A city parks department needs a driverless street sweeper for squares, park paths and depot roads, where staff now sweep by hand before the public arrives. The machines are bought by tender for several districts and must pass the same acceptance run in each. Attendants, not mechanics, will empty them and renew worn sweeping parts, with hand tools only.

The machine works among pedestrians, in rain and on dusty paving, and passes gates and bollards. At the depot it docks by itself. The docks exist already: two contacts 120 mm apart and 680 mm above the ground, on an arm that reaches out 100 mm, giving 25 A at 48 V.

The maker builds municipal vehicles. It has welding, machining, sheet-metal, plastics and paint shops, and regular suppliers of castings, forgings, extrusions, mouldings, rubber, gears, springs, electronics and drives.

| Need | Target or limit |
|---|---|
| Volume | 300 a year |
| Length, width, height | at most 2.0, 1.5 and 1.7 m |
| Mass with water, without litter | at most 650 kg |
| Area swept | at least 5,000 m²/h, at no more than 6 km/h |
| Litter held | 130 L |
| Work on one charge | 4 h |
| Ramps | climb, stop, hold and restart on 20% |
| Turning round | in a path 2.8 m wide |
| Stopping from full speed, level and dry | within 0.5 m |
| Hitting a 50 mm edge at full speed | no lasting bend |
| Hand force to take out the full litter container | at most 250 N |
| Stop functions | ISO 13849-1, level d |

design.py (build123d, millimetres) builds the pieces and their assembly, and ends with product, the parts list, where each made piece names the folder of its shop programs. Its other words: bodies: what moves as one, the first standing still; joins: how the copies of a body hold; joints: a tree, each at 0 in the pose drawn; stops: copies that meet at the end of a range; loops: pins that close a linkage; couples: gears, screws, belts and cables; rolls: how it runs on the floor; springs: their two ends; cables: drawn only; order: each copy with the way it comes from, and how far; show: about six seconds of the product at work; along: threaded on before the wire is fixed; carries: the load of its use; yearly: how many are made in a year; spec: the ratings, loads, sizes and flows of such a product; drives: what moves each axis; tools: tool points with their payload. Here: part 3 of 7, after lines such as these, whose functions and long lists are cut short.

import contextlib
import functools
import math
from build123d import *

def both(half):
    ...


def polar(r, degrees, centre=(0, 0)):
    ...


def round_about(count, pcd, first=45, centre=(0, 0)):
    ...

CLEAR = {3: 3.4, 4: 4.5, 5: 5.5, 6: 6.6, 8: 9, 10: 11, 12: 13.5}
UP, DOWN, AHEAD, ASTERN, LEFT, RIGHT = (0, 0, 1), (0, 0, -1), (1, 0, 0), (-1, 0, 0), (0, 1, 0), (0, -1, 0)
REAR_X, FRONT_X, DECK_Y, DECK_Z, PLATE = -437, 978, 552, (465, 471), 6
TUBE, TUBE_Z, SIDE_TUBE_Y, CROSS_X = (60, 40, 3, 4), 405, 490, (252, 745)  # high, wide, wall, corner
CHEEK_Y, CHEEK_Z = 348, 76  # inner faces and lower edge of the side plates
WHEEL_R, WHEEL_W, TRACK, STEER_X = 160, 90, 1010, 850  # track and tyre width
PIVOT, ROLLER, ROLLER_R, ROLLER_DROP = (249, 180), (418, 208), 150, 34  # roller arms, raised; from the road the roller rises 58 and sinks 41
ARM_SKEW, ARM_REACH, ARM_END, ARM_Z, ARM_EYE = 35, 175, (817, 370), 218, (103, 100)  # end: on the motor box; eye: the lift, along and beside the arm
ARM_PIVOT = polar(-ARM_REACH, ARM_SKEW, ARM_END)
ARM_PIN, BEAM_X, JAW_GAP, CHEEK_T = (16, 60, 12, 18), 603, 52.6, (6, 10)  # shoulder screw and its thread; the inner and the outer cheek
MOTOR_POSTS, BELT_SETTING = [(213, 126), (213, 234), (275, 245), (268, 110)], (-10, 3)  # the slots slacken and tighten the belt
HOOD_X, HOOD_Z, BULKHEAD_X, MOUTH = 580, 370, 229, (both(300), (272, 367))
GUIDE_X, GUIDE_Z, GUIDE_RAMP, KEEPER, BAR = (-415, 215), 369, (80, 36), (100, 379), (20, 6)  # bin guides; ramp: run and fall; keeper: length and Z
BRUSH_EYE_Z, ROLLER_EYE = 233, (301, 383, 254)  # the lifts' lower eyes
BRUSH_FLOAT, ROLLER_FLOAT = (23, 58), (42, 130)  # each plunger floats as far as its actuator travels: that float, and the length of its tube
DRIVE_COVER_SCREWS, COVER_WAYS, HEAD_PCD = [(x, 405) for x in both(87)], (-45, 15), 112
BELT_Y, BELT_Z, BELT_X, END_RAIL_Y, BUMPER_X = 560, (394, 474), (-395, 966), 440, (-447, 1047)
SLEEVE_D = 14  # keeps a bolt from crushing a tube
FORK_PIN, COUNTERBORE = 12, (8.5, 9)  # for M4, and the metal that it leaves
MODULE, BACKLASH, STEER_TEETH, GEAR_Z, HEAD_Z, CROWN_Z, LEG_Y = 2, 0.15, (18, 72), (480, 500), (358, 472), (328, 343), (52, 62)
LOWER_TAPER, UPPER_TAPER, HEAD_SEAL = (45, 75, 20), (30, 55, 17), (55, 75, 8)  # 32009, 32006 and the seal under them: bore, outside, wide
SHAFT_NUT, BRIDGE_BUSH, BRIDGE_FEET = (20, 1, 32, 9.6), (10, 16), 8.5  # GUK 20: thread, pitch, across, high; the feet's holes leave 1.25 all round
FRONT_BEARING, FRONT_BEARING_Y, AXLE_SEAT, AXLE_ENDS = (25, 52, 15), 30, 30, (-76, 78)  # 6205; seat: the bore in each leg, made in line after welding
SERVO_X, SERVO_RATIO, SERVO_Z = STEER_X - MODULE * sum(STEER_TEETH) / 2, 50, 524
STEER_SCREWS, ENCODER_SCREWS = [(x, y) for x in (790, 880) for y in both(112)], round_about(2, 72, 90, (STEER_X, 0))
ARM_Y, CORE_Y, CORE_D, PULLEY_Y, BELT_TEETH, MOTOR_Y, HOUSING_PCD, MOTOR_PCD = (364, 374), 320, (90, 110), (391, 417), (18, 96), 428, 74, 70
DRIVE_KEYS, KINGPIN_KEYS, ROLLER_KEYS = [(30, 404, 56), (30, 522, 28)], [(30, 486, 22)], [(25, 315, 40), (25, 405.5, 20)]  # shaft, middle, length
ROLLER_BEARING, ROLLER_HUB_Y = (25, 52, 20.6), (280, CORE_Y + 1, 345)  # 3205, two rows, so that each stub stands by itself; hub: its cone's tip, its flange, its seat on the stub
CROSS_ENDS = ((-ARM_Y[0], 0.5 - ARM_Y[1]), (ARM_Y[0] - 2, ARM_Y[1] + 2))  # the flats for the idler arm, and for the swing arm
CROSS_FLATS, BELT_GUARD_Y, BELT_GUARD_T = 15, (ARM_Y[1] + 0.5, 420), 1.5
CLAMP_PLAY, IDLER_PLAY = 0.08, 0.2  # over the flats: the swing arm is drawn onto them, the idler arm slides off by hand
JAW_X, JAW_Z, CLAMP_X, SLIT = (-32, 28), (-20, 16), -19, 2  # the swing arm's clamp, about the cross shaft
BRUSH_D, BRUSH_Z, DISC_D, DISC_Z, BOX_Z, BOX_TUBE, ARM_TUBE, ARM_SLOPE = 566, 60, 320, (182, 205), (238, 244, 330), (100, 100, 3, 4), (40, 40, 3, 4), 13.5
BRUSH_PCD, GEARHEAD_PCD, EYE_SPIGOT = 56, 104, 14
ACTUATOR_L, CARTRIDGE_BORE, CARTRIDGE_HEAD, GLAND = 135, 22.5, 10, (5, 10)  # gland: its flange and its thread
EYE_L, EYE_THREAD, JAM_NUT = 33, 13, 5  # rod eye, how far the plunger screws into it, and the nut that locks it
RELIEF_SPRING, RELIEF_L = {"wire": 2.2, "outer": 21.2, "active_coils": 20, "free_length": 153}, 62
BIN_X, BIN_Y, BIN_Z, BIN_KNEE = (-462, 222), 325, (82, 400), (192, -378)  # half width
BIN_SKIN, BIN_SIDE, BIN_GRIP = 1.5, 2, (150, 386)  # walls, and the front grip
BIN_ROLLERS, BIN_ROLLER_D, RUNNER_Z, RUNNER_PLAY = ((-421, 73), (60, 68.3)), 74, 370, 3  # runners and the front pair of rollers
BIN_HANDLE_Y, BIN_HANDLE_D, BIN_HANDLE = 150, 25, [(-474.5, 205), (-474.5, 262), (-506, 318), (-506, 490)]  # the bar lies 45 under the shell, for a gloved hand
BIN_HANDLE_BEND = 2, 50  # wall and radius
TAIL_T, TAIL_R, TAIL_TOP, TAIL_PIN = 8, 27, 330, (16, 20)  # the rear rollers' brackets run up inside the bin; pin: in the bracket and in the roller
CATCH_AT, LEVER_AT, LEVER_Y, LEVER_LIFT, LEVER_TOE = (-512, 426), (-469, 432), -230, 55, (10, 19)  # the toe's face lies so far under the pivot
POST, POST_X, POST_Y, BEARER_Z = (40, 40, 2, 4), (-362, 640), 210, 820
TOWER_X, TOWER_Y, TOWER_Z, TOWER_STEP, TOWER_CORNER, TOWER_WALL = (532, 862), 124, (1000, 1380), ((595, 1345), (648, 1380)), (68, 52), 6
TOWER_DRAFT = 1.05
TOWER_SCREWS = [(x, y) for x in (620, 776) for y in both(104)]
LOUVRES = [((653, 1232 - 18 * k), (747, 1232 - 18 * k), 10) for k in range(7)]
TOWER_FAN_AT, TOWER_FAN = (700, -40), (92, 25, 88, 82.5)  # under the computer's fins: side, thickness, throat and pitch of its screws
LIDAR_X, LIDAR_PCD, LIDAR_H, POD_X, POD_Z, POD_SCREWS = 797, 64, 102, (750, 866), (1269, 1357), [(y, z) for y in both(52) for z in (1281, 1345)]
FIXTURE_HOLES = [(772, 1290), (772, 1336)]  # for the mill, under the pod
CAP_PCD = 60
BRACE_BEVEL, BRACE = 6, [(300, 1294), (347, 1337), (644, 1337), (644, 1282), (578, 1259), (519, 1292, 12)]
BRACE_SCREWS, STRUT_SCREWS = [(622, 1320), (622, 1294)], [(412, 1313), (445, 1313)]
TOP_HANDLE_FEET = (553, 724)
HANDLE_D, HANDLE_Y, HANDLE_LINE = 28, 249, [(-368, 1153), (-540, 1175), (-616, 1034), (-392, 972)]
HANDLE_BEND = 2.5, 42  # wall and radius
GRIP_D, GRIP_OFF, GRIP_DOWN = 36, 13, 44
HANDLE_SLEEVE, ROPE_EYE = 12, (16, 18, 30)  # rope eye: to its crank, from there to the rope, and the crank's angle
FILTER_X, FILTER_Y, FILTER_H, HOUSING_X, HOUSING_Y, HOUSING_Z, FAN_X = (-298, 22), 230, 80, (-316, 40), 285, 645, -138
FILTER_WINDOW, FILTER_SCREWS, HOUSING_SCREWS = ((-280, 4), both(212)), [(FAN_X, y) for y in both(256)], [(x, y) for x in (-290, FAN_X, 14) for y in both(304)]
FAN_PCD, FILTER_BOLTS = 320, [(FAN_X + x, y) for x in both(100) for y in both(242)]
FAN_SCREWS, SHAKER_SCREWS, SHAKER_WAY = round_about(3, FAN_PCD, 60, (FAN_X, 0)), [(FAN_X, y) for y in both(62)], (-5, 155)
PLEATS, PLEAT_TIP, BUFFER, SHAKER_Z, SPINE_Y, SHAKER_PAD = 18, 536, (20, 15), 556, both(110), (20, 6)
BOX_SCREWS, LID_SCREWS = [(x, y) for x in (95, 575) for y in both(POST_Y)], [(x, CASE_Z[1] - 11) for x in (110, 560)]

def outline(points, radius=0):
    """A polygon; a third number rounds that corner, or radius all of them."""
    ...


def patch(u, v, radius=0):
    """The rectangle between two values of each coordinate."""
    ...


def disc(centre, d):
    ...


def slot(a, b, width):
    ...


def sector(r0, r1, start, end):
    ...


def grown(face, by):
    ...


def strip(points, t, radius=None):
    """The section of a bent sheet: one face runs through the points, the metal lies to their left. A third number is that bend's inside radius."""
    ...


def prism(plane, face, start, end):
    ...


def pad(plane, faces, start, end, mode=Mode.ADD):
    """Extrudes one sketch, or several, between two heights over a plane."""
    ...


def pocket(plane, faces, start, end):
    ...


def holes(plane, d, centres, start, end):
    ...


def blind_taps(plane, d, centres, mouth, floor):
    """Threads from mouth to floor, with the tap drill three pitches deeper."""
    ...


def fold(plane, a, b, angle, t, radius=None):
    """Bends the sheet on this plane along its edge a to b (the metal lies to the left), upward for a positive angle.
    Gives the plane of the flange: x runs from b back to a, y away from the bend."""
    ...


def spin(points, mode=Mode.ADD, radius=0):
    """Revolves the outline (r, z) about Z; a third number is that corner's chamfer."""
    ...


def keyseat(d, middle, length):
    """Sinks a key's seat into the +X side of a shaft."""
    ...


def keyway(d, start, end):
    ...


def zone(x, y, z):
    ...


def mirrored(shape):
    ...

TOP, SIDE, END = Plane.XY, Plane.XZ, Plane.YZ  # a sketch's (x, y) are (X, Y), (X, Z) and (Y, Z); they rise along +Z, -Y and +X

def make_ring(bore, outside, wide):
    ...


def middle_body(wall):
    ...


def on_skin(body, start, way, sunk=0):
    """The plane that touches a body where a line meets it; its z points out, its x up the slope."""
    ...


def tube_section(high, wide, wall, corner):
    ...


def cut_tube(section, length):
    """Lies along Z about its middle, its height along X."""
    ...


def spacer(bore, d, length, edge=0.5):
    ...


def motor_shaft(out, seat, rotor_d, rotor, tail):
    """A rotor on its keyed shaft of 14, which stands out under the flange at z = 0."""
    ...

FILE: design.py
def make_fork_leg(seat=AXLE_SEAT):
    with BuildPart() as leg:
        pad(SIDE, outline([(-56, CROWN_Z[0]), (-56, 230, 60), (-32, WHEEL_R - 32, 26), (32, WHEEL_R - 32, 26), (56, 230, 60), (56, CROWN_Z[0])]), 0, LEG_Y[1] - LEG_Y[0])
        holes(SIDE, seat, [(0, WHEEL_R)], 0, 20)
    return leg.part


def make_kingpin():
    """A step of 50 met at full speed puts 10 kN on the axle, and 230 MPa on the lower bearing's seat."""
    (bore, _, wide), collar, top = LOWER_TAPER, HEAD_SEAL[0] / 2, GEAR_Z[1] - 1
    r, low, neck = bore / 2, HEAD_Z[0] + HEAD_SEAL[2] + 1, HEAD_Z[1] - UPPER_TAPER[2] - 3
    with BuildPart() as pin:
        spin([(0, CROWN_Z[0] + 3), (r, CROWN_Z[0] + 3, 1), (r, CROWN_Z[1]), (collar, CROWN_Z[1], 0.5), (collar, low, 1), (r + 0.005, low), (r + 0.005, low + wide), (r - 0.5, low + wide + 2), (r - 0.5, neck - 12),
              (14.985, neck), (14.985, top, 0.5), (9.2, top), (9.2, top + 3), (10, top + 3), (10, 515, 0.8), (4.99, 515), (4.99, 566, 0.5), (0, 566)])
        fillet(pin.edges().filter_by_position(Axis.Z, low, low).filter_by(GeomType.CIRCLE).sort_by(SortBy.RADIUS)[0], 1.2)
        keyseat(*KINGPIN_KEYS[0])
    return pin.part


def make_head_tube():
    (low, high), flange, rim = HEAD_Z, TUBE_Z - 10, HEAD_PCD / 2 + 11
    lower, upper, floor = LOWER_TAPER[1] / 2 - 0.02, UPPER_TAPER[1] / 2 - 0.02, low + HEAD_SEAL[2] + 1 + LOWER_TAPER[2]
    with BuildPart() as head:
        spin([(lower, low, 0.5), (45, low, 1), (45, flange - 12), (rim, flange - 12, 0.5), (rim, flange, 0.5), (34, flange), (34, high, 1), (upper, high, 0.5), (upper, high - UPPER_TAPER[2]), (24, high - UPPER_TAPER[2]),
              (24, floor + 1), (lower - 6, floor + 1), (lower - 6, floor), (lower, floor)])
        holes(TOP, CLEAR[10], round_about(4, HEAD_PCD), flange - 12, flange)
    return head.part


def make_taper_cup(bore, outside, wide):
    r = outside / 2
    with BuildPart() as cup:
        spin([(r - 1.8, 4), (r, 4, 0.3), (r, wide, 0.3), (r - 5.3, wide)])
    return cup.part


def make_taper_cone(bore, outside, wide):
    r = outside / 2
    with BuildPart() as cone:
        spin([(bore / 2, 0, 1.5), (bore / 2 + 6, 0), (r - 1.9, 4), (r - 5.15, wide - 1), (bore / 2, wide - 1, 0.5)])
    return cone.part


def gear_face(teeth):
    """Involute teeth of 20 degrees, one of them on +X."""
    pitch, base = MODULE * teeth / 2, MODULE * teeth / 2 * math.cos(math.radians(20))
    tip, root = pitch + MODULE, pitch - 1.25 * MODULE
    involute = lambda r: math.tan(a := math.acos(min(base / r, 1))) - a
    half = lambda r: math.degrees((math.pi * MODULE / 2 - BACKLASH) / (2 * pitch) + involute(pitch) - involute(r))
    low, edges = max(base, root), []
    for k in range(teeth):
        at = 360 * k / teeth
        rise, fall = ([polar(r, at + s * half(r)) for r in (low, low + 0.45 * (tip - low), tip)] for s in (-1, 1))
        edges += [Edge.make_three_point_arc(*rise), Edge.make_line(rise[2], fall[2]), Edge.make_three_point_arc(*fall[::-1])]
        gap = [fall[0], *([polar(root, at + half(low)), polar(root, at + 360 / teeth - half(low))] if root < low else []), polar(low, at + 360 / teeth - half(low))]
        edges += [Edge.make_line(a, b) for a, b in zip(gap, gap[1:])]
    return Face(Wire(edges))


def gear_blank(teeth):
    tip, (low, high) = MODULE * (teeth / 2 + 1), GEAR_Z
    with BuildPart() as blank:
        spin([(7, low, 0.4), (tip, low), (tip, high), (7, high, 0.4)] if teeth == STEER_TEETH[0] else [(15, HEAD_Z[1], 0.5), (20, HEAD_Z[1], 0.5), (20, low), (tip, low), (tip, high), (15, high, 0.5)])
    return blank.part


def gear(teeth, bore):
    with BuildPart() as wheel:
        add(gear_blank(teeth))
        pad(TOP, gear_face(teeth), HEAD_Z[1], GEAR_Z[1], Mode.INTERSECT)
        keyway(bore, HEAD_Z[1], GEAR_Z[1])
    return wheel.part


def make_steering_gear():
    return gear(STEER_TEETH[1], 30)


def make_steering_pinion():
    return gear(STEER_TEETH[0], 14)


def make_steering_bridge():
    """A bush centres it on the kingpin before its feet are screwed down, so this one piece sets the gears' distance."""
    low = DECK_Z[1]
    with BuildPart() as bridge:
        pad(END, strip([(-128, low), (-86, low), (-86, SERVO_Z - 4), (86, SERVO_Z - 4), (86, low), (128, low)], 4), SERVO_X - 40, STEER_X + 50)
        holes(TOP, BRIDGE_FEET, STEER_SCREWS, low, low + 4)
        holes(TOP, 40.3, [(SERVO_X, 0)], 500, 530)
        holes(TOP, CLEAR[5], round_about(4, 52, 45, (SERVO_X, 0)), 500, 530)
        holes(TOP, BRIDGE_BUSH[1], [(STEER_X, 0)], 500, 530)
        holes(TOP, 4, ENCODER_SCREWS, 500, 530)
    return bridge.part


def make_steering_servo():
    with BuildPart() as servo:
        spin([(0, -3), (20, -3), (20, 0), (31, 0, 1), (31, 70), (0, 70)])
        pad(TOP, patch(both(30), both(30), 5), 70, 160)
        spin([(0, 160), (27, 160), (27, 182, 3), (0, 182)])
        spin([(0, -3), (8.7, -3), (8.7, 10), (22.3, 10), (22.3, 30), (6.2, 30), (6.2, 36), (0, 36)], Mode.SUBTRACT)
        holes(TOP, 5, round_about(4, 52), 0, 10)
    return servo.part


def make_steering_servo_shaft():
    with BuildPart() as shaft:
        add(motor_shaft(43.5, SERVO_Z - GEAR_Z[1], 44, (10.2, 29.8), 35))
        pocket(TOP, disc((0, 0), 5), -43.5, -31.5)
    return shaft.part


def make_steering_encoder():
    with BuildPart() as encoder:
        pad(TOP, slot((0, -36), (0, 36), 14), 0, 2)
        spin([(9.2, 0), (27, 0), (27, 32, 2), (9.2, 32), (9.2, 20.2), (14.2, 20.2), (14.2, 11.8), (9.2, 11.8)])
        holes(TOP, 18.4, [(0, 0)], 0, 3)
        holes(TOP, CLEAR[4], round_about(2, 72, 90), 0, 2)
    return encoder.part


def make_encoder_collet():
    with BuildPart() as collet:
        spin([(5, 0.5), (9, 0.5), (9, 12), (14, 12), (14, 20), (9, 20), (9, 42), (5, 42)])
        holes(SIDE, 4, [(0, 37)], 0, 10)
    return collet.part


def make_front_axle():
    """z counted as y. Its nut draws bearings, distance tube and spacer against the left leg; its land slides in the right leg, which takes up the fork's width.
    The cross hole takes a bar."""
    (right, left), land, r, shoulder, neck = AXLE_ENDS, AXLE_SEAT / 2 - 0.02, FRONT_BEARING[0] / 2 - 0.01, -FRONT_BEARING_Y - FRONT_BEARING[2], LEG_Y[1] - 1
    with BuildPart() as axle:
        spin([(0, right), (land, right, 1), (land, shoulder, 0.5), (r, shoulder), (r, neck, 1), (9.2, neck), (9.2, neck + 3), (10, neck + 3), (10, left, 0.8), (0, left)])
        holes(END, 7, [(0, right + 7)], -20, 20)
    return axle.part


def make_axle_spacer():
    """Its flange lies between the left bearing and the leg, its sleeve in the leg."""
    start, bore, sleeve = FRONT_BEARING_Y + FRONT_BEARING[2], FRONT_BEARING[0] / 2, AXLE_SEAT / 2 - 0.02
    with BuildPart() as ring:
        spin([(bore, start, 0.5), (16, start, 0.3), (16, start + 2), (20, start + 2, 0.5), (20, LEG_Y[0], 0.5), (sleeve, LEG_Y[0]), (sleeve, LEG_Y[1] - 1, 0.5), (bore, LEG_Y[1] - 1, 0.5)])
    return ring.part


def make_distance_tube():
    """Lies between the inner rings, so that the nut loads no ball."""
    with BuildPart() as tube:
        spin([(12.6, -FRONT_BEARING_Y, 1), (16, -FRONT_BEARING_Y, 0.3), (16, FRONT_BEARING_Y, 0.3), (12.6, FRONT_BEARING_Y, 1)])
    return tube.part


# ---------------------------------------------------------------- roller
def two_flats(d, flats):
    return (disc((0, 0), d) & patch(both(d), both(flats / 2))).face()


def make_cross_shaft():
    """z counted as y; a knob in its right end holds the idler arm on the flats' shoulders."""
    (_, right), (_, left) = CROSS_ENDS
    with BuildPart() as shaft:
        spin([(0, right), (10, right, 0.5), (10, left, 0.5), (0, left)])
        for flats in CROSS_ENDS:
            pocket(TOP, [patch(both(12), (k * CROSS_FLATS / 2, k * 12)) for k in (-1, 1)], *flats)
        blind_taps(TOP, 8, [(0, 0)], right, right + 20)
    return shaft.part


def clamp_holes():
    """Rows as for the tower's holes: through the upper jaw, and tapped in the lower."""
    spot, z = [(PIVOT[0] + CLAMP_X, (ARM_Y[0] - ARM_Y[1]) / 2)], PIVOT[1]
    return [(TOP, CLEAR[5], spot, z + JAW_Z[1], z + SLIT / 2), (TOP, 5, spot, z - SLIT / 2, z + JAW_Z[0])]


def arm_plate(points, play):
    """An arm of the roller: its seats for the cross shaft and the bearing housing."""
    t = ARM_Y[1] - ARM_Y[0]
    with BuildPart() as arm:
        pad(SIDE, outline(points), 0, t)
        pocket(SIDE, [Pos(*PIVOT) * two_flats(20.2, CROSS_FLATS + play), disc(ROLLER, 44)], 0, t)
        holes(SIDE, 6, round_about(3, HOUSING_PCD, 60, ROLLER), 0, t)
    return arm.part


def arm_head():
    return [(ROLLER[0] + 45, ROLLER[1] + z, 44) for z in both(45)]


def make_idler_arm():
    (x, z), low = PIVOT, JAW_Z[0]
    return arm_plate([(x + low, z + low, 18), (x, z + low), *arm_head(), (ROLLER[0] - 10, ROLLER[1] + 45, 60), (x + low, z - low - 4, 16)], IDLER_PLAY)


def swing_arm_blank():
    (px, pz), (ex, _, ez), t = PIVOT, ROLLER_EYE, ARM_Y[1] - ARM_Y[0]
    (rear, front), (low, high) = JAW_X, JAW_Z
    with BuildPart() as arm:
        add(arm_plate([(px + rear, pz + low, 6), (px, pz + low), *arm_head(), (ex - 14, ez + 15, 13), (ex - 14, pz + high + 12, 16), (px - 8, pz + high, 10), (px + rear, pz + high, 4)], CLAMP_PLAY))
        pocket(SIDE, [slot((px + rear - 2, pz), (px + front, pz), SLIT), disc((ex, ez), 8.2)], 0, t)
        holes(SIDE, 5, belt_guard_screws(), 0, t)
    return arm.part


def make_swing_arm():
    """A screw across its slit draws the jaws onto the cross shaft's flats, which leaves no play."""
    with BuildPart() as arm:
        add(swing_arm_blank())
        for row in clamp_holes():
            holes(*row)
    return arm.part


def make_bearing_housing():
    wide = ROLLER_BEARING[2]
    with BuildPart() as housing:
        spin([(25.99, 0, 0.5), (44, 0, 0.5), (44, 8, 0.5), (31, 8), (31, wide + 3.4, 1), (22, wide + 3.4, 0.5), (22, wide), (25.99, wide)])
        holes(TOP, CLEAR[6], round_about(3, HOUSING_PCD, 60), 0, 8)
    return housing.part


def stub_shaft(end, keys):
    """z counted from the middle of the machine. Its collar parts the hub from the bearing, and an end screw holds each."""
    tip, collar, shoulder, r = ROLLER_HUB_Y[0] + 0.5, ROLLER_HUB_Y[2], ARM_Y[1], ROLLER_BEARING[0] / 2
    seat = shoulder + ROLLER_BEARING[2] - 4
    with BuildPart() as shaft:
        spin([(0, tip), (r - 0.01, tip, 0.5), (r - 0.01, collar), (15, collar, 0.5), (15, shoulder, 0.5), (r + 0.005, shoulder), (r + 0.005, seat), (r - 0.01, seat + 2), (r - 0.01, end, 0.5), (0, end)])
        for mouth, deep in ((tip, 19), (end, -19)):
            blind_taps(TOP, 10, [(0, 0)], mouth, mouth + deep)
        for key in keys:
            keyseat(*key)
    return shaft.part


def make_roller_shaft():
    return stub_shaft(PULLEY_Y[1] - 0.5, ROLLER_KEYS)


def make_idler_shaft():
    return stub_shaft(ARM_Y[1] + ROLLER_BEARING[2] - 0.5, ROLLER_KEYS[:1])


def make_roller_hub():
    """z as on its stub. The cone finds the brush's core, which is then turned until its notches drop on the lugs."""
    (tip, flange, seat), bore, (core, rim) = ROLLER_HUB_Y, ROLLER_BEARING[0] / 2, (d / 2 for d in CORE_D)
    with BuildPart() as hub:
        spin([(bore, tip, 0.5), (28, tip), (core - 0.2, flange - 16), (core - 0.2, flange), (rim + 3, flange, 0.5), (rim + 3, flange + 9, 0.5), (27, flange + 9), (27, seat, 1), (bore, seat, 0.5)])
        keyway(ROLLER_BEARING[0], tip, seat)
        holes(TOP, 8, round_about(2, sum(CORE_D) / 2, 0), flange, flange + 9)
    return hub.part


def make_roller_brush():
    root, pitch = CORE_D[1] / 2 - 2, (2 * CORE_Y - 12) / 16
    row = outline([p for k in range(16) for z in [6 - CORE_Y + k * pitch] for p in ((root + 5, z + 10), (ROLLER_R - 0.1, z + 1), (ROLLER_R - 0.1, z + pitch - 1), (root + 5, z + pitch - 10))] + [(root, CORE_Y - 16), (root, 16 - CORE_Y)])
    with BuildPart() as brush:
        add(make_ring(*CORE_D, 2 * CORE_Y).moved(Pos(0, 0, -CORE_Y)))
        add([prism(SIDE, row, -4, 4).rotate(Axis.Z, 36 * k) for k in range(10)])
        for s in (-1, 1):
            pocket(TOP, patch(both(60), both(4.2)), s * (CORE_Y - 12), s * CORE_Y)
    return brush.part


def pulley_r(teeth):
    return teeth * 5 / (2 * math.pi) - 0.57


def toothed(teeth, start, end):
    pocket(TOP, [disc(p, 3.2) for p in round_about(teeth, 2 * pulley_r(teeth) - 1.2, 0)], start, end)

def make_roller_pulley():
    (inner, outer), r, ring = PULLEY_Y, pulley_r(BELT_TEETH[1]), ARM_Y[1] + ROLLER_BEARING[2]
    with BuildPart() as pulley:
        spin([(12.5, ring), (16.5, ring), (16.5, 400), (r - 10, 400), (r - 10, inner), (r, inner), (r, outer), (r - 10, outer), (r - 10, 409), (26, 409), (26, outer), (12.5, outer)])
        toothed(BELT_TEETH[1], inner, outer)
        keyway(25, 370, outer)
    return pulley.part


def make_motor_pulley():
    (inner, outer), r = PULLEY_Y, pulley_r(BELT_TEETH[0])
    with BuildPart() as pulley:
        spin([(7, inner - 1.5), (r + 3, inner - 1.5), (r + 3, inner), (r, inner), (r, outer), (r + 3, outer), (r + 3, outer + 1.5), (7, outer + 1.5)])
        toothed(BELT_TEETH[0], inner, outer)
        keyway(14, inner - 2, outer + 2)
    return pulley.part


def belt_angles():
    """The slope of the line of centres, and half of the large pulley's wrap."""
    small, large = map(pulley_r, BELT_TEETH)
    return math.degrees(math.atan2(ROLLER[1] - PIVOT[1], ROLLER[0] - PIVOT[0])), math.degrees(math.acos((small - large) / math.dist(PIVOT, ROLLER)))


def belt_guard_screws():
    return [polar(80, belt_angles()[0] + k, PIVOT) for k in both(11.5)]


def make_belt_guard():
    """Rides on the left arm. Its rim follows the belt; two tails pass behind the motor plate and cover the small pulley's nips."""
    (lean, wrap), (small, large), t = belt_angles(), (pulley_r(teeth) + 5.5 for teeth in BELT_TEETH), BELT_GUARD_T
    face, deep, tail = SIDE.offset(-BELT_GUARD_Y[1]), BELT_GUARD_Y[1] - BELT_GUARD_Y[0] - 2 * t, 64
    low, high = (polar(tail, lean + s * (wrap - 90), polar(small, lean + s * wrap, PIVOT)) for s in (-1, 1))
    corners = [low, *[polar(large / math.cos(math.radians(wrap / 4)), lean + k * wrap / 4, ROLLER) for k in (-3, -1, 1, 3)], high]
    with BuildPart() as guard:
        pad(face, outline(corners), 0, t)
        for a, b in zip(corners, corners[1:]):
            long = math.dist(a, b) - 4
            start, end = (tuple(Vector(a) + (Vector(b) - Vector(a)).normalized() * far)[:2] for far in (2, long + 2))
            rim = [(0, 0), (long, 0), *([(long, 4), (long + tail, 4), (long + tail, deep)] if a == low else [(long, deep)]), *([(-tail, deep), (-tail, 4), (0, 4)] if b == high else [(0, deep)])]
            pad(fold(face, start, end, 90, t), outline(rim), 0, t)
        holes(face, 34, [ROLLER], 0, t)
        holes(face, CLEAR[5], belt_guard_screws(), 0, t)
    return guard.part


def make_belt():
    (lean, wrap), (small, large) = belt_angles(), map(pulley_r, BELT_TEETH)

    def loop(t):
        a, b = [polar(small + t, lean + k, PIVOT) for k in (wrap, 180, -wrap)], [polar(large + t, lean + k, ROLLER) for k in (-wrap, 0, wrap)]
        return Wire([Edge.make_three_point_arc(*a), Edge.make_line(a[2], b[0]), Edge.make_three_point_arc(*b), Edge.make_line(b[2], a[0])])

    with BuildPart() as belt:
        pad(SIDE, Face(loop(1.8), [loop(0.02)]), 0.5 - PULLEY_Y[1], -0.5 - PULLEY_Y[0])
    return belt.part


def make_motor_plate():
    with BuildPart() as plate:
        pad(SIDE, outline([(194, 110), (287, 92), (305, 180, 40), (287, 261), (194, 247)], 10), 0, PLATE)
        holes(SIDE, 50.3, [PIVOT], 0, PLATE)
        holes(SIDE, CLEAR[6], round_about(4, MOTOR_PCD, 0, PIVOT), 0, PLATE)
        pocket(SIDE, [slot(*[(x + way, z) for way in BELT_SETTING], CLEAR[6]) for x, z in MOTOR_POSTS], 0, PLATE)
    return plate.part


def make_motor_spacer():
    return spacer(CLEAR[6], 16, MOTOR_Y - 2 * PLATE - CHEEK_Y)


def make_guard_spacer():
    return spacer(CLEAR[5], 12, BELT_GUARD_Y[1] - BELT_GUARD_T - ARM_Y[1])


def make_roller_motor():
    with BuildPart() as motor:
        spin([(8.7, -3), (25, -3), (25, 0), (55, 0, 1), (55, 110, 4), (0, 110), (0, 102), (6.2, 102), (6.2, 92), (28, 92), (28, 16), (8.7, 16)])
        pocket(TOP, [Rot(0, 0, 22.5 * k) * patch((50, 56), both(3)) for k in range(16)], 14, 96)
        holes(TOP, 6, round_about(4, MOTOR_PCD, 0), 0, 12)
    return motor.part


def make_roller_rotor():
    with BuildPart() as shaft:
        add(motor_shaft(37, MOTOR_Y - PULLEY_Y[1] - 1.5, 55, (16.3, 91.7), 101))
        pocket(TOP, disc((0, 0), 5), -37, -25)
    return shaft.part


# ---------------------------------------------------------------- side brushes
def arm_frame(s):
    """At a brush arm's pivot: x runs out under the arm, y along its pin."""
    return Pos(ARM_PIVOT[0], s * ARM_PIVOT[1], ARM_Z) * Rot(0, 0, s * ARM_SKEW)


def make_brush_beam():
    return cut_tube(TUBE, 2 * CHEEK_Y)


def arm_cheek(edge, t, hole):
    """About the pivot. It stands skew on the beam and touches it with one edge, so far beside the arm; the weld fills the wedge."""
    skew = math.radians(ARM_SKEW)
    back = (BEAM_X + TUBE[1] / 2 - ARM_PIVOT[0] + edge * math.sin(skew)) / math.cos(skew)
    with BuildPart() as cheek:
        pad(SIDE, outline([(back, -25), (20, -20, 18), (20, 20, 18), (back, 25)]), 0, t)
        holes(SIDE, hole, [(0, 0)], 0, t)
    return cheek.part


def make_inner_cheek():
    return arm_cheek(-JAW_GAP / 2, CHEEK_T[0], ARM_PIN[0] + 0.2)


def make_outer_cheek():
    return arm_cheek(JAW_GAP / 2 + CHEEK_T[1], CHEEK_T[1], ARM_PIN[2])


def make_arm_boss():
    with BuildPart() as boss:
        spin([(10, -24, 0.4), (12.45, -24, 0.5), (12.45, 24, 0.5), (10, 24, 0.4)])
    return boss.part


def arm_length():
    return ARM_REACH / math.cos(math.radians(ARM_SLOPE))


def arm_eye():
    """The lift's pin, along and just below the arm's axis."""
    eye = Vector(ARM_EYE[0], BRUSH_EYE_Z - ARM_Z).rotate(Axis.Z, -ARM_SLOPE)
    return eye.X, eye.Y


def arm_mitre(s):
    """How far the arm's end runs on for each millimetre across and up."""
    skew, slope = math.radians(ARM_SKEW), math.radians(ARM_SLOPE)
    return s * math.tan(skew) / math.cos(slope), math.tan(slope)


def brush_arm(s):
    """Along X from its pivot."""
    across, up = arm_mitre(s)
    with BuildPart() as arm:
        pad(END, tube_section(*ARM_TUBE).face(), -20, arm_length() + 30)
        split(bisect_by=Plane((arm_length(), 0, 0), z_dir=(1, -across, -up)), keep=Keep.BOTTOM)
        holes(SIDE, 25, [(0, 0)], -30, 30)
        holes(SIDE, EYE_SPIGOT, [arm_eye()], -30, 30)
    return arm.part


def make_right_brush_arm():
    return brush_arm(-1)


def make_left_brush_arm():
    return brush_arm(1)


def make_motor_box():
    return cut_tube(BOX_TUBE, BOX_Z[2] - BOX_Z[1])


def make_motor_seat():
    with BuildPart() as plate:
        pad(TOP, patch(both(BOX_TUBE[0] / 2), both(BOX_TUBE[0] / 2), 4), *BOX_Z[:2])
        holes(TOP, 40.3, [(0, 0)], *BOX_Z[:2])
        holes(TOP, CLEAR[6], round_about(4, GEARHEAD_PCD), *BOX_Z[:2])
    return plate.part


def make_brush_gearmotor():
    with BuildPart() as motor:
        pad(TOP, patch(both(45), both(45), 6), 0, 66)
        spin([(0, -4), (20, -4), (20, 66), (43, 66), (43, 124, 5), (0, 124)])
        spin([(0, -4), (12.7, -4), (12.7, 16), (32, 16), (32, 30), (8.2, 30), (8.2, 44), (0, 44)], Mode.SUBTRACT)
        holes(TOP, 6, round_about(4, GEARHEAD_PCD), 0, 14)
    return motor.part


def make_brush_shaft():
    with BuildPart() as shaft:
        spin([(4, -38.5), (9.99, -38.5, 0.5), (9.99, -12), (12.5, -12), (12.5, 16.2), (31.5, 16.2), (31.5, 29.8), (8, 29.8), (8, 43), (0, 43), (0, -20), (4, -20)])
        keyseat(20, -25, 20)
    return shaft.part


def make_brush_hub():
    low = DISC_Z[1]
    with BuildPart() as hub:
        spin([(10, low, 0.4), (38, low, 0.5), (38, low + 7, 0.5), (18, low + 7), (18, BOX_Z[1] - 12, 0.5), (10, BOX_Z[1] - 12, 0.4)])
        keyway(20, low, BOX_Z[1])
        holes(TOP, CLEAR[6], round_about(4, BRUSH_PCD), low, low + 7)
    return hub.part


def make_side_brush():
    (low, high), rim, tip = DISC_Z, DISC_D / 2, BRUSH_D / 2
    tuft = lambda root, end: prism(SIDE, outline([(root - 9, low + 2), (root, low + 2), (end, BRUSH_Z), (end - 16, BRUSH_Z)]), -2.6, 2.6)
    with BuildPart() as brush:
        revolve(SIDE * outline([(16, low), (rim, low, 4), (rim, high, 12), (16, high)]), Axis.Z)
        holes(TOP, 6, round_about(4, BRUSH_PCD), high - 12, high)
        add([tuft(root, end).rotate(Axis.Z, 360 * (k + shift) / 90) for root, end, shift in ((rim - 12, tip, 0), (rim - 26, tip - 22, 0.5)) for k in range(90)])
    return brush.part


# ---------------------------------------------------------------- lifts: each hangs from its upper eye at z = 0, with the eyes along Y
def make_actuator():
    with BuildPart() as case:
        pad(SIDE, outline([(-11, -36), (11, -36), (11, 11, 10.5), (-11, 11, 10.5)]), -8, 8)
        pad(TOP, slot((0, 0), (-36, 0), 34), -58, -36)
        holes(SIDE, 10, [(0, 0)], -8, 8)
        pad(TOP, disc((0, 0), 28), 3 - ACTUATOR_L, -58)
        pad(TOP, disc((-36, 0), 31), -122, -58)
        holes(TOP, 18.2, [(0, 0)], -ACTUATOR_L, -60)
    return case.part


def make_actuator_rod():
    with BuildPart() as rod:
        spin([(0, -ACTUATOR_L - 9), (5, -ACTUATOR_L - 9, 0.6), (5, -ACTUATOR_L), (9, -ACTUATOR_L), (9, -60), (0, -60)])
    return rod.part


def float_tube(length):
    """Screwed on the actuator's rod, and closed by its gland nut; both are set with thread locker."""
    mouth, r = GLAND[1] + 1 - length, CARTRIDGE_BORE / 2
    with BuildPart() as tube:
        spin([(12, -length), (15, -length, 0.5), (15, 0, 1.5), (5, 0), (5, -CARTRIDGE_HEAD), (r, -CARTRIDGE_HEAD), (r, mouth), (12, mouth)])
    return tube.part


def make_spring_tube():
    return float_tube(ROLLER_FLOAT[1])


def make_float_tube():
    return float_tube(BRUSH_FLOAT[1])


def make_gland_nut():
    flange, screwed = GLAND
    with BuildPart() as nut:
        spin([(5.05, -flange), (15, -flange, 0.5), (15, 0), (10.8, 0), (10.8, 3), (12, 3), (12, screwed, 1.2), (5.05, screwed)])
        holes(TOP, 3.5, round_about(2, 17, 0), -flange, -1)
    return nut.part


def plunger_thread(travel):
    """From its relief to its tip."""
    relief = -sum(GLAND) - travel
    return relief, relief - 1 - JAM_NUT - EYE_THREAD


def plunger_top(travel, tube):
    return tube - CARTRIDGE_HEAD - GLAND[1] - travel


def plunger(travel, head):
    relief, tip = plunger_thread(travel)
    with BuildPart() as stem:
        spin([(0, tip), (5, tip, 1.1), (5, relief), (3.8, relief), (3.8, relief + 3), (4.98, relief + 3), (4.98, 0), *head])
    return stem.part


def make_plunger():
    """Its head rests on the gland nut at z = 0."""
    top = plunger_top(*BRUSH_FLOAT)
    return plunger(BRUSH_FLOAT[0], [(11.15, 0, 0.4), (11.15, top, 0.4), (0, top)])


def make_relief_plunger():
    """Its shoulder rests on the gland nut at z = 0; the spring stands on that nut and lifts its head."""
    top = plunger_top(*ROLLER_FLOAT)
    return plunger(ROLLER_FLOAT[0], [(7.5, 0, 0.4), (7.5, RELIEF_L), (11.15, RELIEF_L, 0.4), (11.15, top, 0.4), (0, top)])


def make_relief_spring():
    return make_ring(RELIEF_SPRING["outer"] - 2 * RELIEF_SPRING["wire"], RELIEF_SPRING["outer"], RELIEF_L)


def make_rod_eye():
    with BuildPart() as eye:
        pad(SIDE, outline([(-11, -11, 10.5), (11, -11, 10.5), (11, 12), (8, 16), (8, EYE_L), (-8, EYE_L), (-8, 16), (-11, 12)]), -8, 8)
        holes(SIDE, 10, [(0, 0)], -8, 8)
        holes(TOP, 10, [(0, 0)], 17, EYE_L)
    return eye.part


# ---------------------------------------------------------------- bin
def bin_line():
    (rear, front), (low, high), (knee, heel) = BIN_X, BIN_Z, BIN_KNEE
    return [(rear + 62, high), (rear, high), (rear, knee), (heel, low), (front, low), (front, high)]


def on_slope(down, inside=0):
    """A point so far down the bin's slope from its knee, or up from its heel if negative, and so far inside it."""
    knee, heel = map(Vector, bin_line()[2:4])
    way = (heel - knee).normalized()
    return tuple((knee if down > 0 else heel) + way * down + Vector(-way.Y, way.X) * inside)[:2]


def make_bin_wrapper():
    """Its slope is notched for the rear rollers' brackets."""
    half, notch = BIN_Y - BIN_SIDE, outline([on_slope(11.8, -1), on_slope(-7.8, -1), on_slope(-7.8, 3), on_slope(11.8, 3)])
    with BuildPart() as wrapper:
        pad(SIDE, strip(bin_line(), BIN_SKIN, 2), *both(half))
        pocket(END, patch(both(MOUTH[0][1] + 2), (MOUTH[1][0] - 4, MOUTH[1][1] + 4), 8), BIN_X[1] - 5, BIN_X[1] + 1)
        for s in (-1, 1):
            pocket(SIDE, notch, s * (half - TAIL_T), s * half)
    return wrapper.part


def make_bin_side():
    _, top, knee, heel, toe, lip = bin_line()
    edge = heel[1] - 4
    ears = [p for x, z in BIN_ROLLERS[1:] for p in ((x - 30, edge, 8), (x - 14, z - 14, 8), (x + 14, z - 14, 8), (x + 30, edge, 8))]
    with BuildPart() as side:
        pad(SIDE, outline([(*top, 3), (*knee, 3), (heel[0] + 3, edge, 3), *ears, (toe[0], edge, 3), (*lip, 3)]), 0, BIN_SIDE)
        holes(SIDE, 8.2, BIN_ROLLERS[1:], 0, BIN_SIDE)
    return side.part


def make_tail_bracket():
    """Carries a rear roller, and with it the machine's tail at a ramp or a step: 5 kN, three times its share at rest, bend it with 95 MPa.
    It is welded to the slope that it passes, and up the corner between side and rear wall."""
    (x, z), wall = BIN_ROLLERS[0], BIN_X[0] + BIN_SKIN
    with BuildPart() as bracket:
        pad(SIDE, outline([(x - 21, z - 101, TAIL_R), on_slope(-8), (*on_slope(-8, 14), 6), (wall + 24, TAIL_TOP, 8), (wall, TAIL_TOP), (wall, BIN_KNEE[0] + 5), on_slope(12, 3), on_slope(12)]), 0, TAIL_T)
        holes(SIDE, TAIL_PIN[0], [(x, z)], 0, TAIL_T)
    return bracket.part


def make_tail_pin():
    """Its shoulder is drawn against the bracket at z = 0, and its head keeps the roller on."""
    spigot, journal = (d / 2 - 0.03 for d in TAIL_PIN)
    with BuildPart() as pin:
        spin([(0, 0.5 - TAIL_T), (spigot, 0.5 - TAIL_T, 0.5), (spigot, 0), (journal, 0, 0.3), (journal, 16.6), (14, 16.6), (14, 20, 0.5), (0, 20)])
        blind_taps(TOP, 8, [(0, 0)], 0.5 - TAIL_T, 16 - TAIL_T)
    return pin.part


def make_bin_grip():
    """Ties the sides together, and takes a second pair of hands to lift the empty bin; a full one is tipped only in its frame."""
    return make_ring(BIN_HANDLE_D - 2 * BIN_HANDLE_BEND[0], BIN_HANDLE_D, 2 * (BIN_Y - BIN_SIDE))


def make_bin_runner():
    """Lies between the bin's side and the side plate; its nose tapers to find the gap."""
    (rear, front), half = GUIDE_X, (CHEEK_Y - RUNNER_PLAY - BIN_Y) / 2
    with BuildPart() as bar:
        pad(TOP, outline([(rear, -half), (front, -half), (front, 0, 2), (front - 50, half, 20), (rear, half, 2)]), *both(BAR[1] / 2))
    return bar.part


def bin_roller(bore):
    with BuildPart() as roller:
        revolve(SIDE * outline([(bore / 2, 0), (BIN_ROLLER_D / 2, 0, 4), (BIN_ROLLER_D / 2, 16, 4), (bore / 2, 16)]), Axis.Z)
    return roller.part


def make_bin_roller():
    return bin_roller(10.1)


def make_tail_roller():
    return bin_roller(TAIL_PIN[1] + 0.1)


def bent_tube(points, d, wall, radius):
    with BuildPart() as tube:
        with BuildLine():
            FilletPolyline(*points, radius=radius)
        with BuildSketch(Plane(points[0], z_dir=Vector(points[1]) - Vector(points[0]))):
            Circle(d / 2)
            Circle(d / 2 - wall, mode=Mode.SUBTRACT)
        sweep()
    return tube.part


def bin_handle_line():
    return [(x, s * BIN_HANDLE_Y, z) for s in (-1, 1) for x, z in BIN_HANDLE[::-s]]


def make_bin_handle():
    return bent_tube(bin_handle_line(), BIN_HANDLE_D, *BIN_HANDLE_BEND)


def make_handle_stay():
    with BuildPart() as stay:
        pad(SIDE, patch((BIN_HANDLE[-1][0] + BIN_HANDLE_D / 2, BIN_X[0]), (BIN_Z[1] - 44, BIN_Z[1] - 6)), 0, PLATE)
    return stay.part


def make_tube_plug():
    r = BIN_HANDLE_D / 2 - BIN_HANDLE_BEND[0] + 0.3
    with BuildPart() as plug:
        spin([(0, 2), (r + 1.5, 2, 1), (r + 1.5, 0), (r, 0), (r, -10, 1), (r - 2, -10), (r - 2, 0), (0, 0)])
    return plug.part


def make_catch_plate():
    x, z = CATCH_AT
    with BuildPart() as plate:
        pad(SIDE, outline([(BIN_X[0], 352), (BIN_X[0], 396), (x + 22, 404, 10), (x + 12, z + 14, 10), (x - 14, z + 14, 12), (x - 14, z - 20, 10), (-484, 356, 6)]), 0, PLATE)
        holes(SIDE, 8.2, [CATCH_AT], 0, PLATE)
    return plate.part


def make_bin_lever():
    """A wave washer keeps it where it is put. Lifted, its heel meets the rail and it clears the bin; pushed down, its hook takes the bin's pin and its toe meets the rail."""
    (x, z), reach = LEVER_AT, math.dist(LEVER_AT, CATCH_AT)
    at = math.degrees(math.atan2(CATCH_AT[1] - z, CATCH_AT[0] - x))
    heel = Vector(BUMPER_X[0] - x, 14).rotate(Axis.Z, LEVER_LIFT)
    with BuildPart() as lever:
        pad(SIDE, outline([(BUMPER_X[0], z - LEVER_TOE[1], 2), (BUMPER_X[0], z - LEVER_TOE[0], 2), (x + 13, z - 3, 4), (x + 13, z + 10), (x + heel.X, z + heel.Y), (x - 12, z + 19, 10), (-534, 444, 14), (-569, 396, 8), (-634, 312, 4), (-620, 298, 4), (-562, 376, 10), (-536, 362, 4), (-527, 370, 4), (-546, 392, 4), (-520, 404), (-488, 418, 4)]), 0, 15)
        pocket(SIDE, [disc(LEVER_AT, 10.3), disc(CATCH_AT, 10.3), Pos(*LEVER_AT) * sector(reach - 5.15, reach + 5.15, at, at + 50)], 0, 15)
    return lever.part


def make_mouth_seal():
    """Soft foam; the bin squeezes it from 10 to 7."""
    mouth, x = patch(both(MOUTH[0][1] + 2), (MOUTH[1][0] - 4, MOUTH[1][1] + 4), 8), (BULKHEAD_X - 10, BULKHEAD_X)
    with BuildPart() as seal:
        pad(END, patch(both(BIN_Y + 12), (MOUTH[1][0] - 19, MOUTH[1][1] + 19), 8), *x)
        pocket(END, mouth, *x)
    return seal.part


def make_bin_lip():
    """Under the rear tube; the bin's rear flange squeezes it from 8 to 5."""
    with BuildPart() as lip:
        pad(TOP, patch((REAR_X + 10, REAR_X + 30), both(BIN_Y + 21), 2), TUBE_Z - 8, TUBE_Z)
    return lip.part


# ---------------------------------------------------------------- upper frame
def foot_screws():
    return [(x, y + d) for x in POST_X for y in both(POST_Y) for d in both(40)]


def make_post_foot():
    with BuildPart() as foot:
        pad(TOP, patch(both(30), both(54), 6), 0, PLATE)
        holes(TOP, CLEAR[6], [(0, y) for y in both(40)], 0, PLATE)
        holes(TOP, 12.2, [(0, 0)], 0, PLATE)
    return foot.part


def make_post():
    return cut_tube(POST, TOWER_Z[0] - DECK_Z[1] - 2 * PLATE)


def make_bearer():
    middle = sum(POST_X) / 2
    with BuildPart() as bearer:
        add(cut_tube(POST, POST_X[1] - POST_X[0] - POST[0]))
        holes(END, SLEEVE_D + 0.2, [(0, x - middle) for x, y in BOX_SCREWS if y > 0], -30, 30)
    return bearer.part


def make_tie():
    return cut_tube(POST, 2 * POST_Y - POST[0])


def make_tower_plate():
    low, high = TOWER_Z[0] - PLATE, TOWER_Z[0]
    with BuildPart() as plate:
        pad(TOP, outline([(TOWER_X[0] - 5, -130), (POST_X[1] - 28, -POST_Y - 28), (POST_X[1] + 28, -POST_Y - 28), (TOWER_X[1], -110), (TOWER_X[1], 110), (POST_X[1] + 28, POST_Y + 28), (POST_X[1] - 28, POST_Y + 28), (TOWER_X[0] - 5, 130)], 15), low, high)
        pocket(TOP, [patch((575, 610), both(60), 12), patch((780, 820), both(50), 12)], low, high)
        holes(TOP, CLEAR[8], TOWER_SCREWS, low, high)
        holes(TOP, 6, [(x, 45) for x in (665, 745)], low, high)
        holes(TOP, TOWER_FAN[2], [TOWER_FAN_AT], low, high)
        holes(TOP, 4, fan_screws(TOWER_FAN_AT), low, high)
    return plate.part


def fan_screws(centre):
    return [(centre[0] + x, centre[1] + y) for x in both(TOWER_FAN[3] / 2) for y in both(TOWER_FAN[3] / 2)]


def make_tower_fan():
    """Blows air from the shell up the computer's fins and out through the louvres: 60 m3/h carry off 68 W with a rise of 4 K."""
    side, t, throat, _ = TOWER_FAN
    with BuildPart() as fan:
        pad(TOP, patch(both(side / 2), both(side / 2), 5), 0, t)
        holes(TOP, throat, [(0, 0)], 0, t)
        pad(TOP, disc((0, 0), 36), 0, t - 1)
        pad(TOP, [Rot(0, 0, 45 + 90 * k) * patch((15, throat / 2 + 1), both(1.5)) for k in range(4)], 0, 3)
        pad(TOP, [(disc((0, 0), d + 3) - disc((0, 0), d)).face() for d in (47, 60, 73)], 0, 2)
        pad(TOP, [Rot(0, 0, 360 * k / 7) * Pos(18, 18) * sector(22, 23.5, -105, -8) for k in range(7)], 5, t - 3)
        holes(TOP, CLEAR[4], fan_screws((0, 0)), 0, t)
    return fan.part


def handle_bolts():
    a, b, c, d = map(Vector, HANDLE_LINE)
    return [tuple(p + (q - p).normalized() * 13)[:2] for p, q in ((a, b), (d, c))]


def grip_bolt():
    a, b = Vector(HANDLE_LINE[1]), Vector(HANDLE_LINE[2])
    return tuple(a + (b - a).normalized() * GRIP_DOWN)[:2]


def make_handle_cheek():
    with BuildPart() as cheek:
        pad(SIDE, outline([(-350, 900), (-350, 1120), (-368, 1167), (-394, 1165), (-422, 985), (-378, 900)], 8), 0, 5)
        holes(SIDE, CLEAR[6], handle_bolts(), 0, 5)
    return cheek.part


def make_handle_loop():
    with BuildPart() as loop:
        add(bent_tube([(x, 0, z) for x, z in HANDLE_LINE], HANDLE_D, *HANDLE_BEND))
        holes(SIDE, HANDLE_SLEEVE + 0.2, handle_bolts() + [grip_bolt()], -20, 20)
    return loop.part


def make_handle_sleeve():
    return spacer(CLEAR[6], HANDLE_SLEEVE, HANDLE_D, 0.3)


def make_handle_boss():
    with BuildPart() as boss:
        spin([(0, 0), (HANDLE_SLEEVE / 2, 0, 0.3), (HANDLE_SLEEVE / 2, HANDLE_D, 0.3), (0, HANDLE_D)])
        blind_taps(TOP, 6, [(0, 0)], 0, 14)
    return boss.part


def make_handle_grip():
    length = 2 * HANDLE_Y - HANDLE_D
    with BuildPart() as grip:
        spin([(0, 0), (GRIP_D / 2, 0, 1), (GRIP_D / 2, length, 1), (0, length)])
        for mouth, floor in ((0, 15), (length, length - 15)):
            blind_taps(TOP, 6, [(-GRIP_OFF, 0)], mouth, floor)
    return grip.part


# ---------------------------------------------------------------- tower
def tower_plan(inset, z=None):
    """The tower's section, drawn in by its draft at the height z."""
    (rear, front), (long, wide), inset = TOWER_X, TOWER_CORNER, inset + (0 if z is None else (z - TOWER_Z[0]) * math.tan(math.radians(TOWER_DRAFT)))
    half = [(rear, TOWER_Y - wide), (rear + long, TOWER_Y), (front - long, TOWER_Y), (front, TOWER_Y - wide)]
    return grown(outline(half + [(x, -y) for x, y in half[::-1]], 20), -inset)


def tower_body(wall):
    (low, high), (foot, crest) = TOWER_Z, TOWER_STEP
    with BuildPart() as body:
        extrude(TOP.offset(low - 10) * tower_plan(wall, low - 10), high - low + 20, dir=UP, taper=TOWER_DRAFT)
        pad(SIDE, grown(outline([(400, low - 50), (400, foot[1]), (*foot, 12), (*crest, 16), (1000, high), (1000, low - 50)]), -wall), -200, 200, Mode.INTERSECT)
        if wall:
            fillet([edge for edge in body.edges() if edge.bounding_box().min.Z > foot[1] - wall - 1 and edge.bounding_box().size.Y < 2 * TOWER_Y - 140 and not edge.is_interior], 3)
    return body.part


def tower_holes():
    """(plane, diameter, centres, from, to); the sizes of threads are tapped."""
    return [*[(tower_side(s), CLEAR[6], BRACE_SCREWS + FIXTURE_HOLES, -s, s * (TOWER_WALL + 1)) for s in (-1, 1)], (tower_front(), 4, POD_SCREWS, 0, -TOWER_WALL - 1), *[(plane, 12.2, [(0, 0)], -12, -45) for plane in camera_seats()],
            (TOP, CLEAR[5], [(TOP_HANDLE_FEET[0], 0)], TOWER_STEP[0][1], TOWER_STEP[0][1] - TOWER_WALL - 1),
            *[(TOP, d, centres, TOWER_Z[1], TOWER_Z[1] - TOWER_WALL - 1) for d, centres in ((CLEAR[5], [(TOP_HANDLE_FEET[1], 0), *round_about(4, LIDAR_PCD, 45, (LIDAR_X, 0))]), (20.2, [(LIDAR_X, 0)]))]]


def tower_side(s):
    """The plane of the tower's flat side; a sketch's (x, y) are X and the height along it."""
    lean = math.radians(TOWER_DRAFT)
    return Plane((0, -TOWER_Y - TOWER_Z[0] * math.tan(lean), 0), x_dir=AHEAD, z_dir=(0, -math.cos(lean), math.sin(lean))) if s < 0 else Plane((0, TOWER_Y + TOWER_Z[0] * math.tan(lean), 0), x_dir=AHEAD, z_dir=(0, -math.cos(lean), -math.sin(lean)))


def tower_front():
    lean = math.radians(TOWER_DRAFT)
    return Plane((TOWER_X[1] + TOWER_Z[0] * math.tan(lean), 0, 0), x_dir=LEFT, z_dir=(math.cos(lean), 0, math.sin(lean)))


@functools.cache
def tower_casting():
    with BuildPart() as casting:
        add(tower_body(0) & zone((0, 1000), both(200), TOWER_Z))
        add(tower_body(TOWER_WALL), mode=Mode.SUBTRACT)
    return casting.part


def make_tower_housing():
    with BuildPart() as tower:
        add(tower_casting())
        pocket(SIDE, [slot(*louvre) for louvre in LOUVRES], -200, 200)
        for row in tower_holes():
            holes(*row)
    return tower.part


def make_tower_ring():
    low, high = TOWER_Z[0], TOWER_Z[0] + 12
    with BuildPart() as ring:
        pad(TOP, tower_plan(TOWER_WALL + 0.1, high), low, high)
        pocket(TOP, grown(tower_plan(0), -34), low, high)
        holes(TOP, 8, TOWER_SCREWS, low, high)
    return ring.part


def make_louvre_filter():
    """An open mat on a self-adhesive frame: the fan's air leaves through it, and keeps spray and dust out. About its middle."""
    with BuildPart() as mat:
        pad(TOP, patch(both(62), both(69), 6), 0, 3)
        pocket(TOP, patch(both(55), both(62), 4), 0, 2)
    return mat.part


def make_camera_pod():
    """Wraps the tower's front; its raised band holds a camera ahead and one in each corner."""
    (rear, front), (low, high) = POD_X, POD_Z
    plan = lambda out, back: outline([(x, s * y, r) for s in (-1, 1) for x, y, r in [(back, TOWER_Y - 14, 0), (back + 18, TOWER_Y + out - 5, 6), (803 + out / 3, TOWER_Y + out - 5, 8), (front + out - 14, 74 + out / 2, 8)][::-s]])
    with BuildPart() as pod:
        loft([TOP.offset(z) * plan(out, back) for out, back, z in ((7, rear + 6, low), (14, rear, low + 9), (14, rear, high - 9), (7, rear + 6, high))], ruled=True)
        pad(TOP, plan(21, rear + 30), low + 28, high - 20)
        bosses = [prism(tower_front(), disc(p, 13), -5, 30) for p in POD_SCREWS] + [prism(plane, patch(both(16), both(16), 3), -40, 5) for plane in camera_seats()]
        add(prism(TOP, plan(11.5, rear + 6), low + 8, high - 8) + prism(TOP, plan(18.5, rear + 33), low + 30.5, high - 22.5) - bosses, mode=Mode.SUBTRACT)
        add(tower_body(0), mode=Mode.SUBTRACT)
        holes(tower_front(), CLEAR[4], POD_SCREWS, -1, 30)
        holes(tower_front(), 8, POD_SCREWS, 5, 30)
        for plane in camera_seats():
            pocket(plane, patch(both(13), both(13), 2), -10, 5)
            holes(plane, 22, [(0, 0)], -45, 0)
    return pod.part


def camera_seats():
    z = POD_Z[0] + 48
    a, b = Vector(810, TOWER_Y + 16, z), Vector(POD_X[1] + 7, 84.5, z)
    return [Plane((POD_X[1] + 7, 0, z), x_dir=UP, z_dir=AHEAD)] + [Plane((m.X, s * m.Y, z), x_dir=UP, z_dir=(a.Y - b.Y, s * (b.X - a.X), 0)) for s in (-1, 1) for m in [(a + b) / 2]]


def make_camera():
    with BuildPart() as camera:
        pad(TOP, patch(both(12.8), both(12.8), 2), -10, -1)
        spin([(0, -1), (9, -1), (9, 1.5, 0.6), (6, 1.5), (3, 2.4), (0, 2.4)])
    return camera.part


def make_lidar():
    with BuildPart() as lidar:
        spin([(0, 0), (55, 0, 1), (55, 24, 2), (50, 24), (50, LIDAR_H - 5), (53, LIDAR_H - 5), (53, LIDAR_H), (0, LIDAR_H)])
        pad(TOP, patch((-61, -46), both(9), 3), 0, LIDAR_H)
        pocket(TOP, [patch(both(16), (s * 51, s * 60)) for s in (-1, 1)], 16, 24)
        holes(TOP, 5, round_about(4, LIDAR_PCD), 0, 10)
        holes(TOP, 4, round_about(3, CAP_PCD, 0), LIDAR_H - 8, LIDAR_H)
    return lidar.part


def make_lidar_cap():
    with BuildPart() as cap:
        spin([(0, 0), (57, 0), (57, 4), (66, 4, 1), (66, 14, 2), (0, 14)])
        holes(TOP, CLEAR[4], round_about(3, CAP_PCD, 0), 0, 14)
        holes(TOP, COUNTERBORE[0], round_about(3, CAP_PCD, 0), COUNTERBORE[1], 14)
    return cap.part


def make_top_handle():
    (rear, front), step, top = TOP_HANDLE_FEET, TOWER_STEP[0][1], TOWER_Z[1]
    with BuildPart() as handle:
        pad(SIDE, outline([(rear - 13, step), (rear + 11, step), (rear + 14, step + 20, 6), (rear + 33, top + 7, 8), (front - 17, top + 7, 4), (front - 10, top), (front + 10, top), (front + 3, top + 18, 10), (rear + 24, top + 18, 14), (rear - 2, step + 20, 10)]), *both(10))
        for x, z in ((rear, step), (front, top)):
            blind_taps(TOP, 5, [(x, 0)], z, z + 8)
    return handle.part


def brace():
    with BuildPart() as bar:
        pad(SIDE, outline(BRACE), 0, 20)
        chamfer(bar.edges().group_by(Axis.Y)[0], BRACE_BEVEL)
        blind_taps(SIDE, 6, BRACE_SCREWS + STRUT_SCREWS, 0, 12)
    return bar.part


def make_right_brace():
    return brace()


def make_left_brace():
    return mirrored(brace())


def make_brace_strut():
    """Its foot follows the roof."""
    foot = [(x, on_skin(middle_body(0), (x, TOWER_Y - 17, 1400), DOWN).origin.Z + 0.8) for x in (232, 296, 360)]
    with BuildPart() as strut:
        with BuildSketch(SIDE):
            with BuildLine():
                ThreePointArc(*foot)
                FilletPolyline(foot[2], (360, 1243), (462, 1297), (462, 1328), (398, 1328), (foot[0][0], foot[0][1] + 4), radius=6)
                Line((foot[0][0], foot[0][1] + 4), foot[0])
            make_face()
        extrude(amount=12)
        holes(SIDE, CLEAR[6], STRUT_SCREWS, 0, 12)
    return strut.part


def make_computer_stand():
    with BuildPart() as stand:
        pad(END, strip([(20, TOWER_Z[0] + 290), (20, TOWER_Z[0]), (60, TOWER_Z[0])], 4), 625, 775)
        holes(TOP, CLEAR[6], [(x, 45) for x in (665, 745)], 990, 1010)
        holes(SIDE, CLEAR[4], [(x, z) for x in (645, 755) for z in (1050, 1170)] + [(x, 1245) for x in (660, 740)], -30, -10)
    return stand.part


def finned_box(length, width, height, screws):
    with BuildPart() as box:
        pad(TOP, patch(both(length / 2), both(width / 2), 5), 0, height)
        pocket(TOP, [patch((x - 2.5, x + 2.5), both(width)) for x in range(15 - length // 2, length // 2 - 10, 10)], height - 10, height)
        holes(TOP, 4, screws, 0, 8)
    return box.part


def make_computer():
    return finned_box(150, 170, 70, [(x, y) for x in both(55) for y in both(60)])


def make_router():
    return finned_box(120, 70, 40, [(x, 0) for x in both(40)])


# ---------------------------------------------------------------- filter, fan, water and battery
def strap(half, high, wide, t=3, low=DECK_Z[1]):
    """A hat section over something that stands on the deck, about x = 0."""
    foot = half + (38 if wide > 50 else 34)
    with BuildPart() as hat:
        pad(END, strip([(-foot, low), (-half, low), (-half, low + high), (half, low + high), (half, low), (foot, low)], t), *both(wide / 2))
    return hat.part


def folds():
    """The X of the pleats' tips and roots, in turn."""
    rear, front = FILTER_WINDOW[0]
    return [rear + 2 + k * (front - rear - 4) / (2 * PLEATS) for k in range(2 * PLEATS + 1)]


def make_filter():
    """Goes up through the deck from the bin's bay; four bosses set the gasket's squeeze. Two spines are bonded across its pleats, and their flat backs meet the shaker's pads."""
    flange, top, window = DECK_Z[0] - 4, DECK_Z[1] + FILTER_H, patch(*FILTER_WINDOW, 15)
    zigzag = [(x, flange + 2 if k % 2 else PLEAT_TIP - 9) for k, x in enumerate(folds())]
    with BuildPart() as panel:
        pad(SIDE, outline(zigzag + [(x, z + 9) for x, z in zigzag[::-1]]), *both(FILTER_Y))
        pad(TOP, [patch(FILTER_X, (y - 15, y + 15)) for y in SPINE_Y], PLEAT_TIP - 6, top)
        pad(TOP, grown(window, -2), flange, top, Mode.INTERSECT)
        pad(TOP, (patch(FILTER_X, both(FILTER_BOLTS[1][1] + 12), 6) - grown(window, -4)).face(), flange - 3, flange)
        pad(TOP, (grown(window, -1) - grown(window, -4)).face(), flange, top)
        pad(TOP, [disc(p, 14) for p in FILTER_BOLTS], flange, DECK_Z[0])
        holes(TOP, CLEAR[6], FILTER_BOLTS, flange - 3, DECK_Z[0])
    return panel.part


def make_filter_gasket():
    """Under the deck; squeezed from 6 to 4."""
    window, z = patch(*FILTER_WINDOW, 15), (DECK_Z[0] - 6, DECK_Z[0])
    with BuildPart() as gasket:
        pad(TOP, grown(window, 15), *z)
        pocket(TOP, grown(window, 2), *z)
    return gasket.part


def make_shaker_bar():
    """Stands on two rubber buffers, clear of the filter's frame."""
    low = DECK_Z[1] + BUFFER[1]
    with BuildPart() as bar:
        add(strap(FILTER_Y + 4, SHAKER_Z - low, 60, low=low))
        holes(TOP, CLEAR[6], [(0, y) for _, y in FILTER_SCREWS], low, low + 3)
        holes(TOP, CLEAR[5], [(0, y) for _, y in SHAKER_SCREWS], 500, 600)
    return bar.part


def make_shaker_pad():
    """Squeezed from 6 to 5, so it stays on the filter's spine while it shakes it by 0.4 at 50 Hz."""
    d, high = SHAKER_PAD
    with BuildPart() as bumper:
        spin([(0, -high), (d / 2, -high, 1), (d / 2, 0), (0, 0)])
    return bumper.part


def make_buffer():
    d, high = BUFFER
    with BuildPart() as buffer:
        spin([(0, -6), (3, -6, 0.5), (3, 0), (d / 2, 0), (d / 2, high), (3, high), (3, high - 6), (0, high - 6)])
    return buffer.part


def make_shaker():
    with BuildPart() as motor:
        pad(TOP, patch(both(24), both(72), 5), 0, 7)
        pad(SIDE, disc((0, 34), 58), -50, 50)
        holes(SIDE, 50, [(0, 34)], 26, 47)
        holes(SIDE, 8.2, [(0, 34)], -30, 50)
        holes(TOP, CLEAR[5], [(0, y) for _, y in SHAKER_SCREWS], 0, 7)
    return motor.part


def make_shaker_weight():
    with BuildPart() as weight:
        pad(SIDE, disc((0, 34), 8), -29.8, 46.8)
        pad(SIDE, Pos(0, 34) * sector(3, 23, 190, 350), 29, 44)
    return weight.part
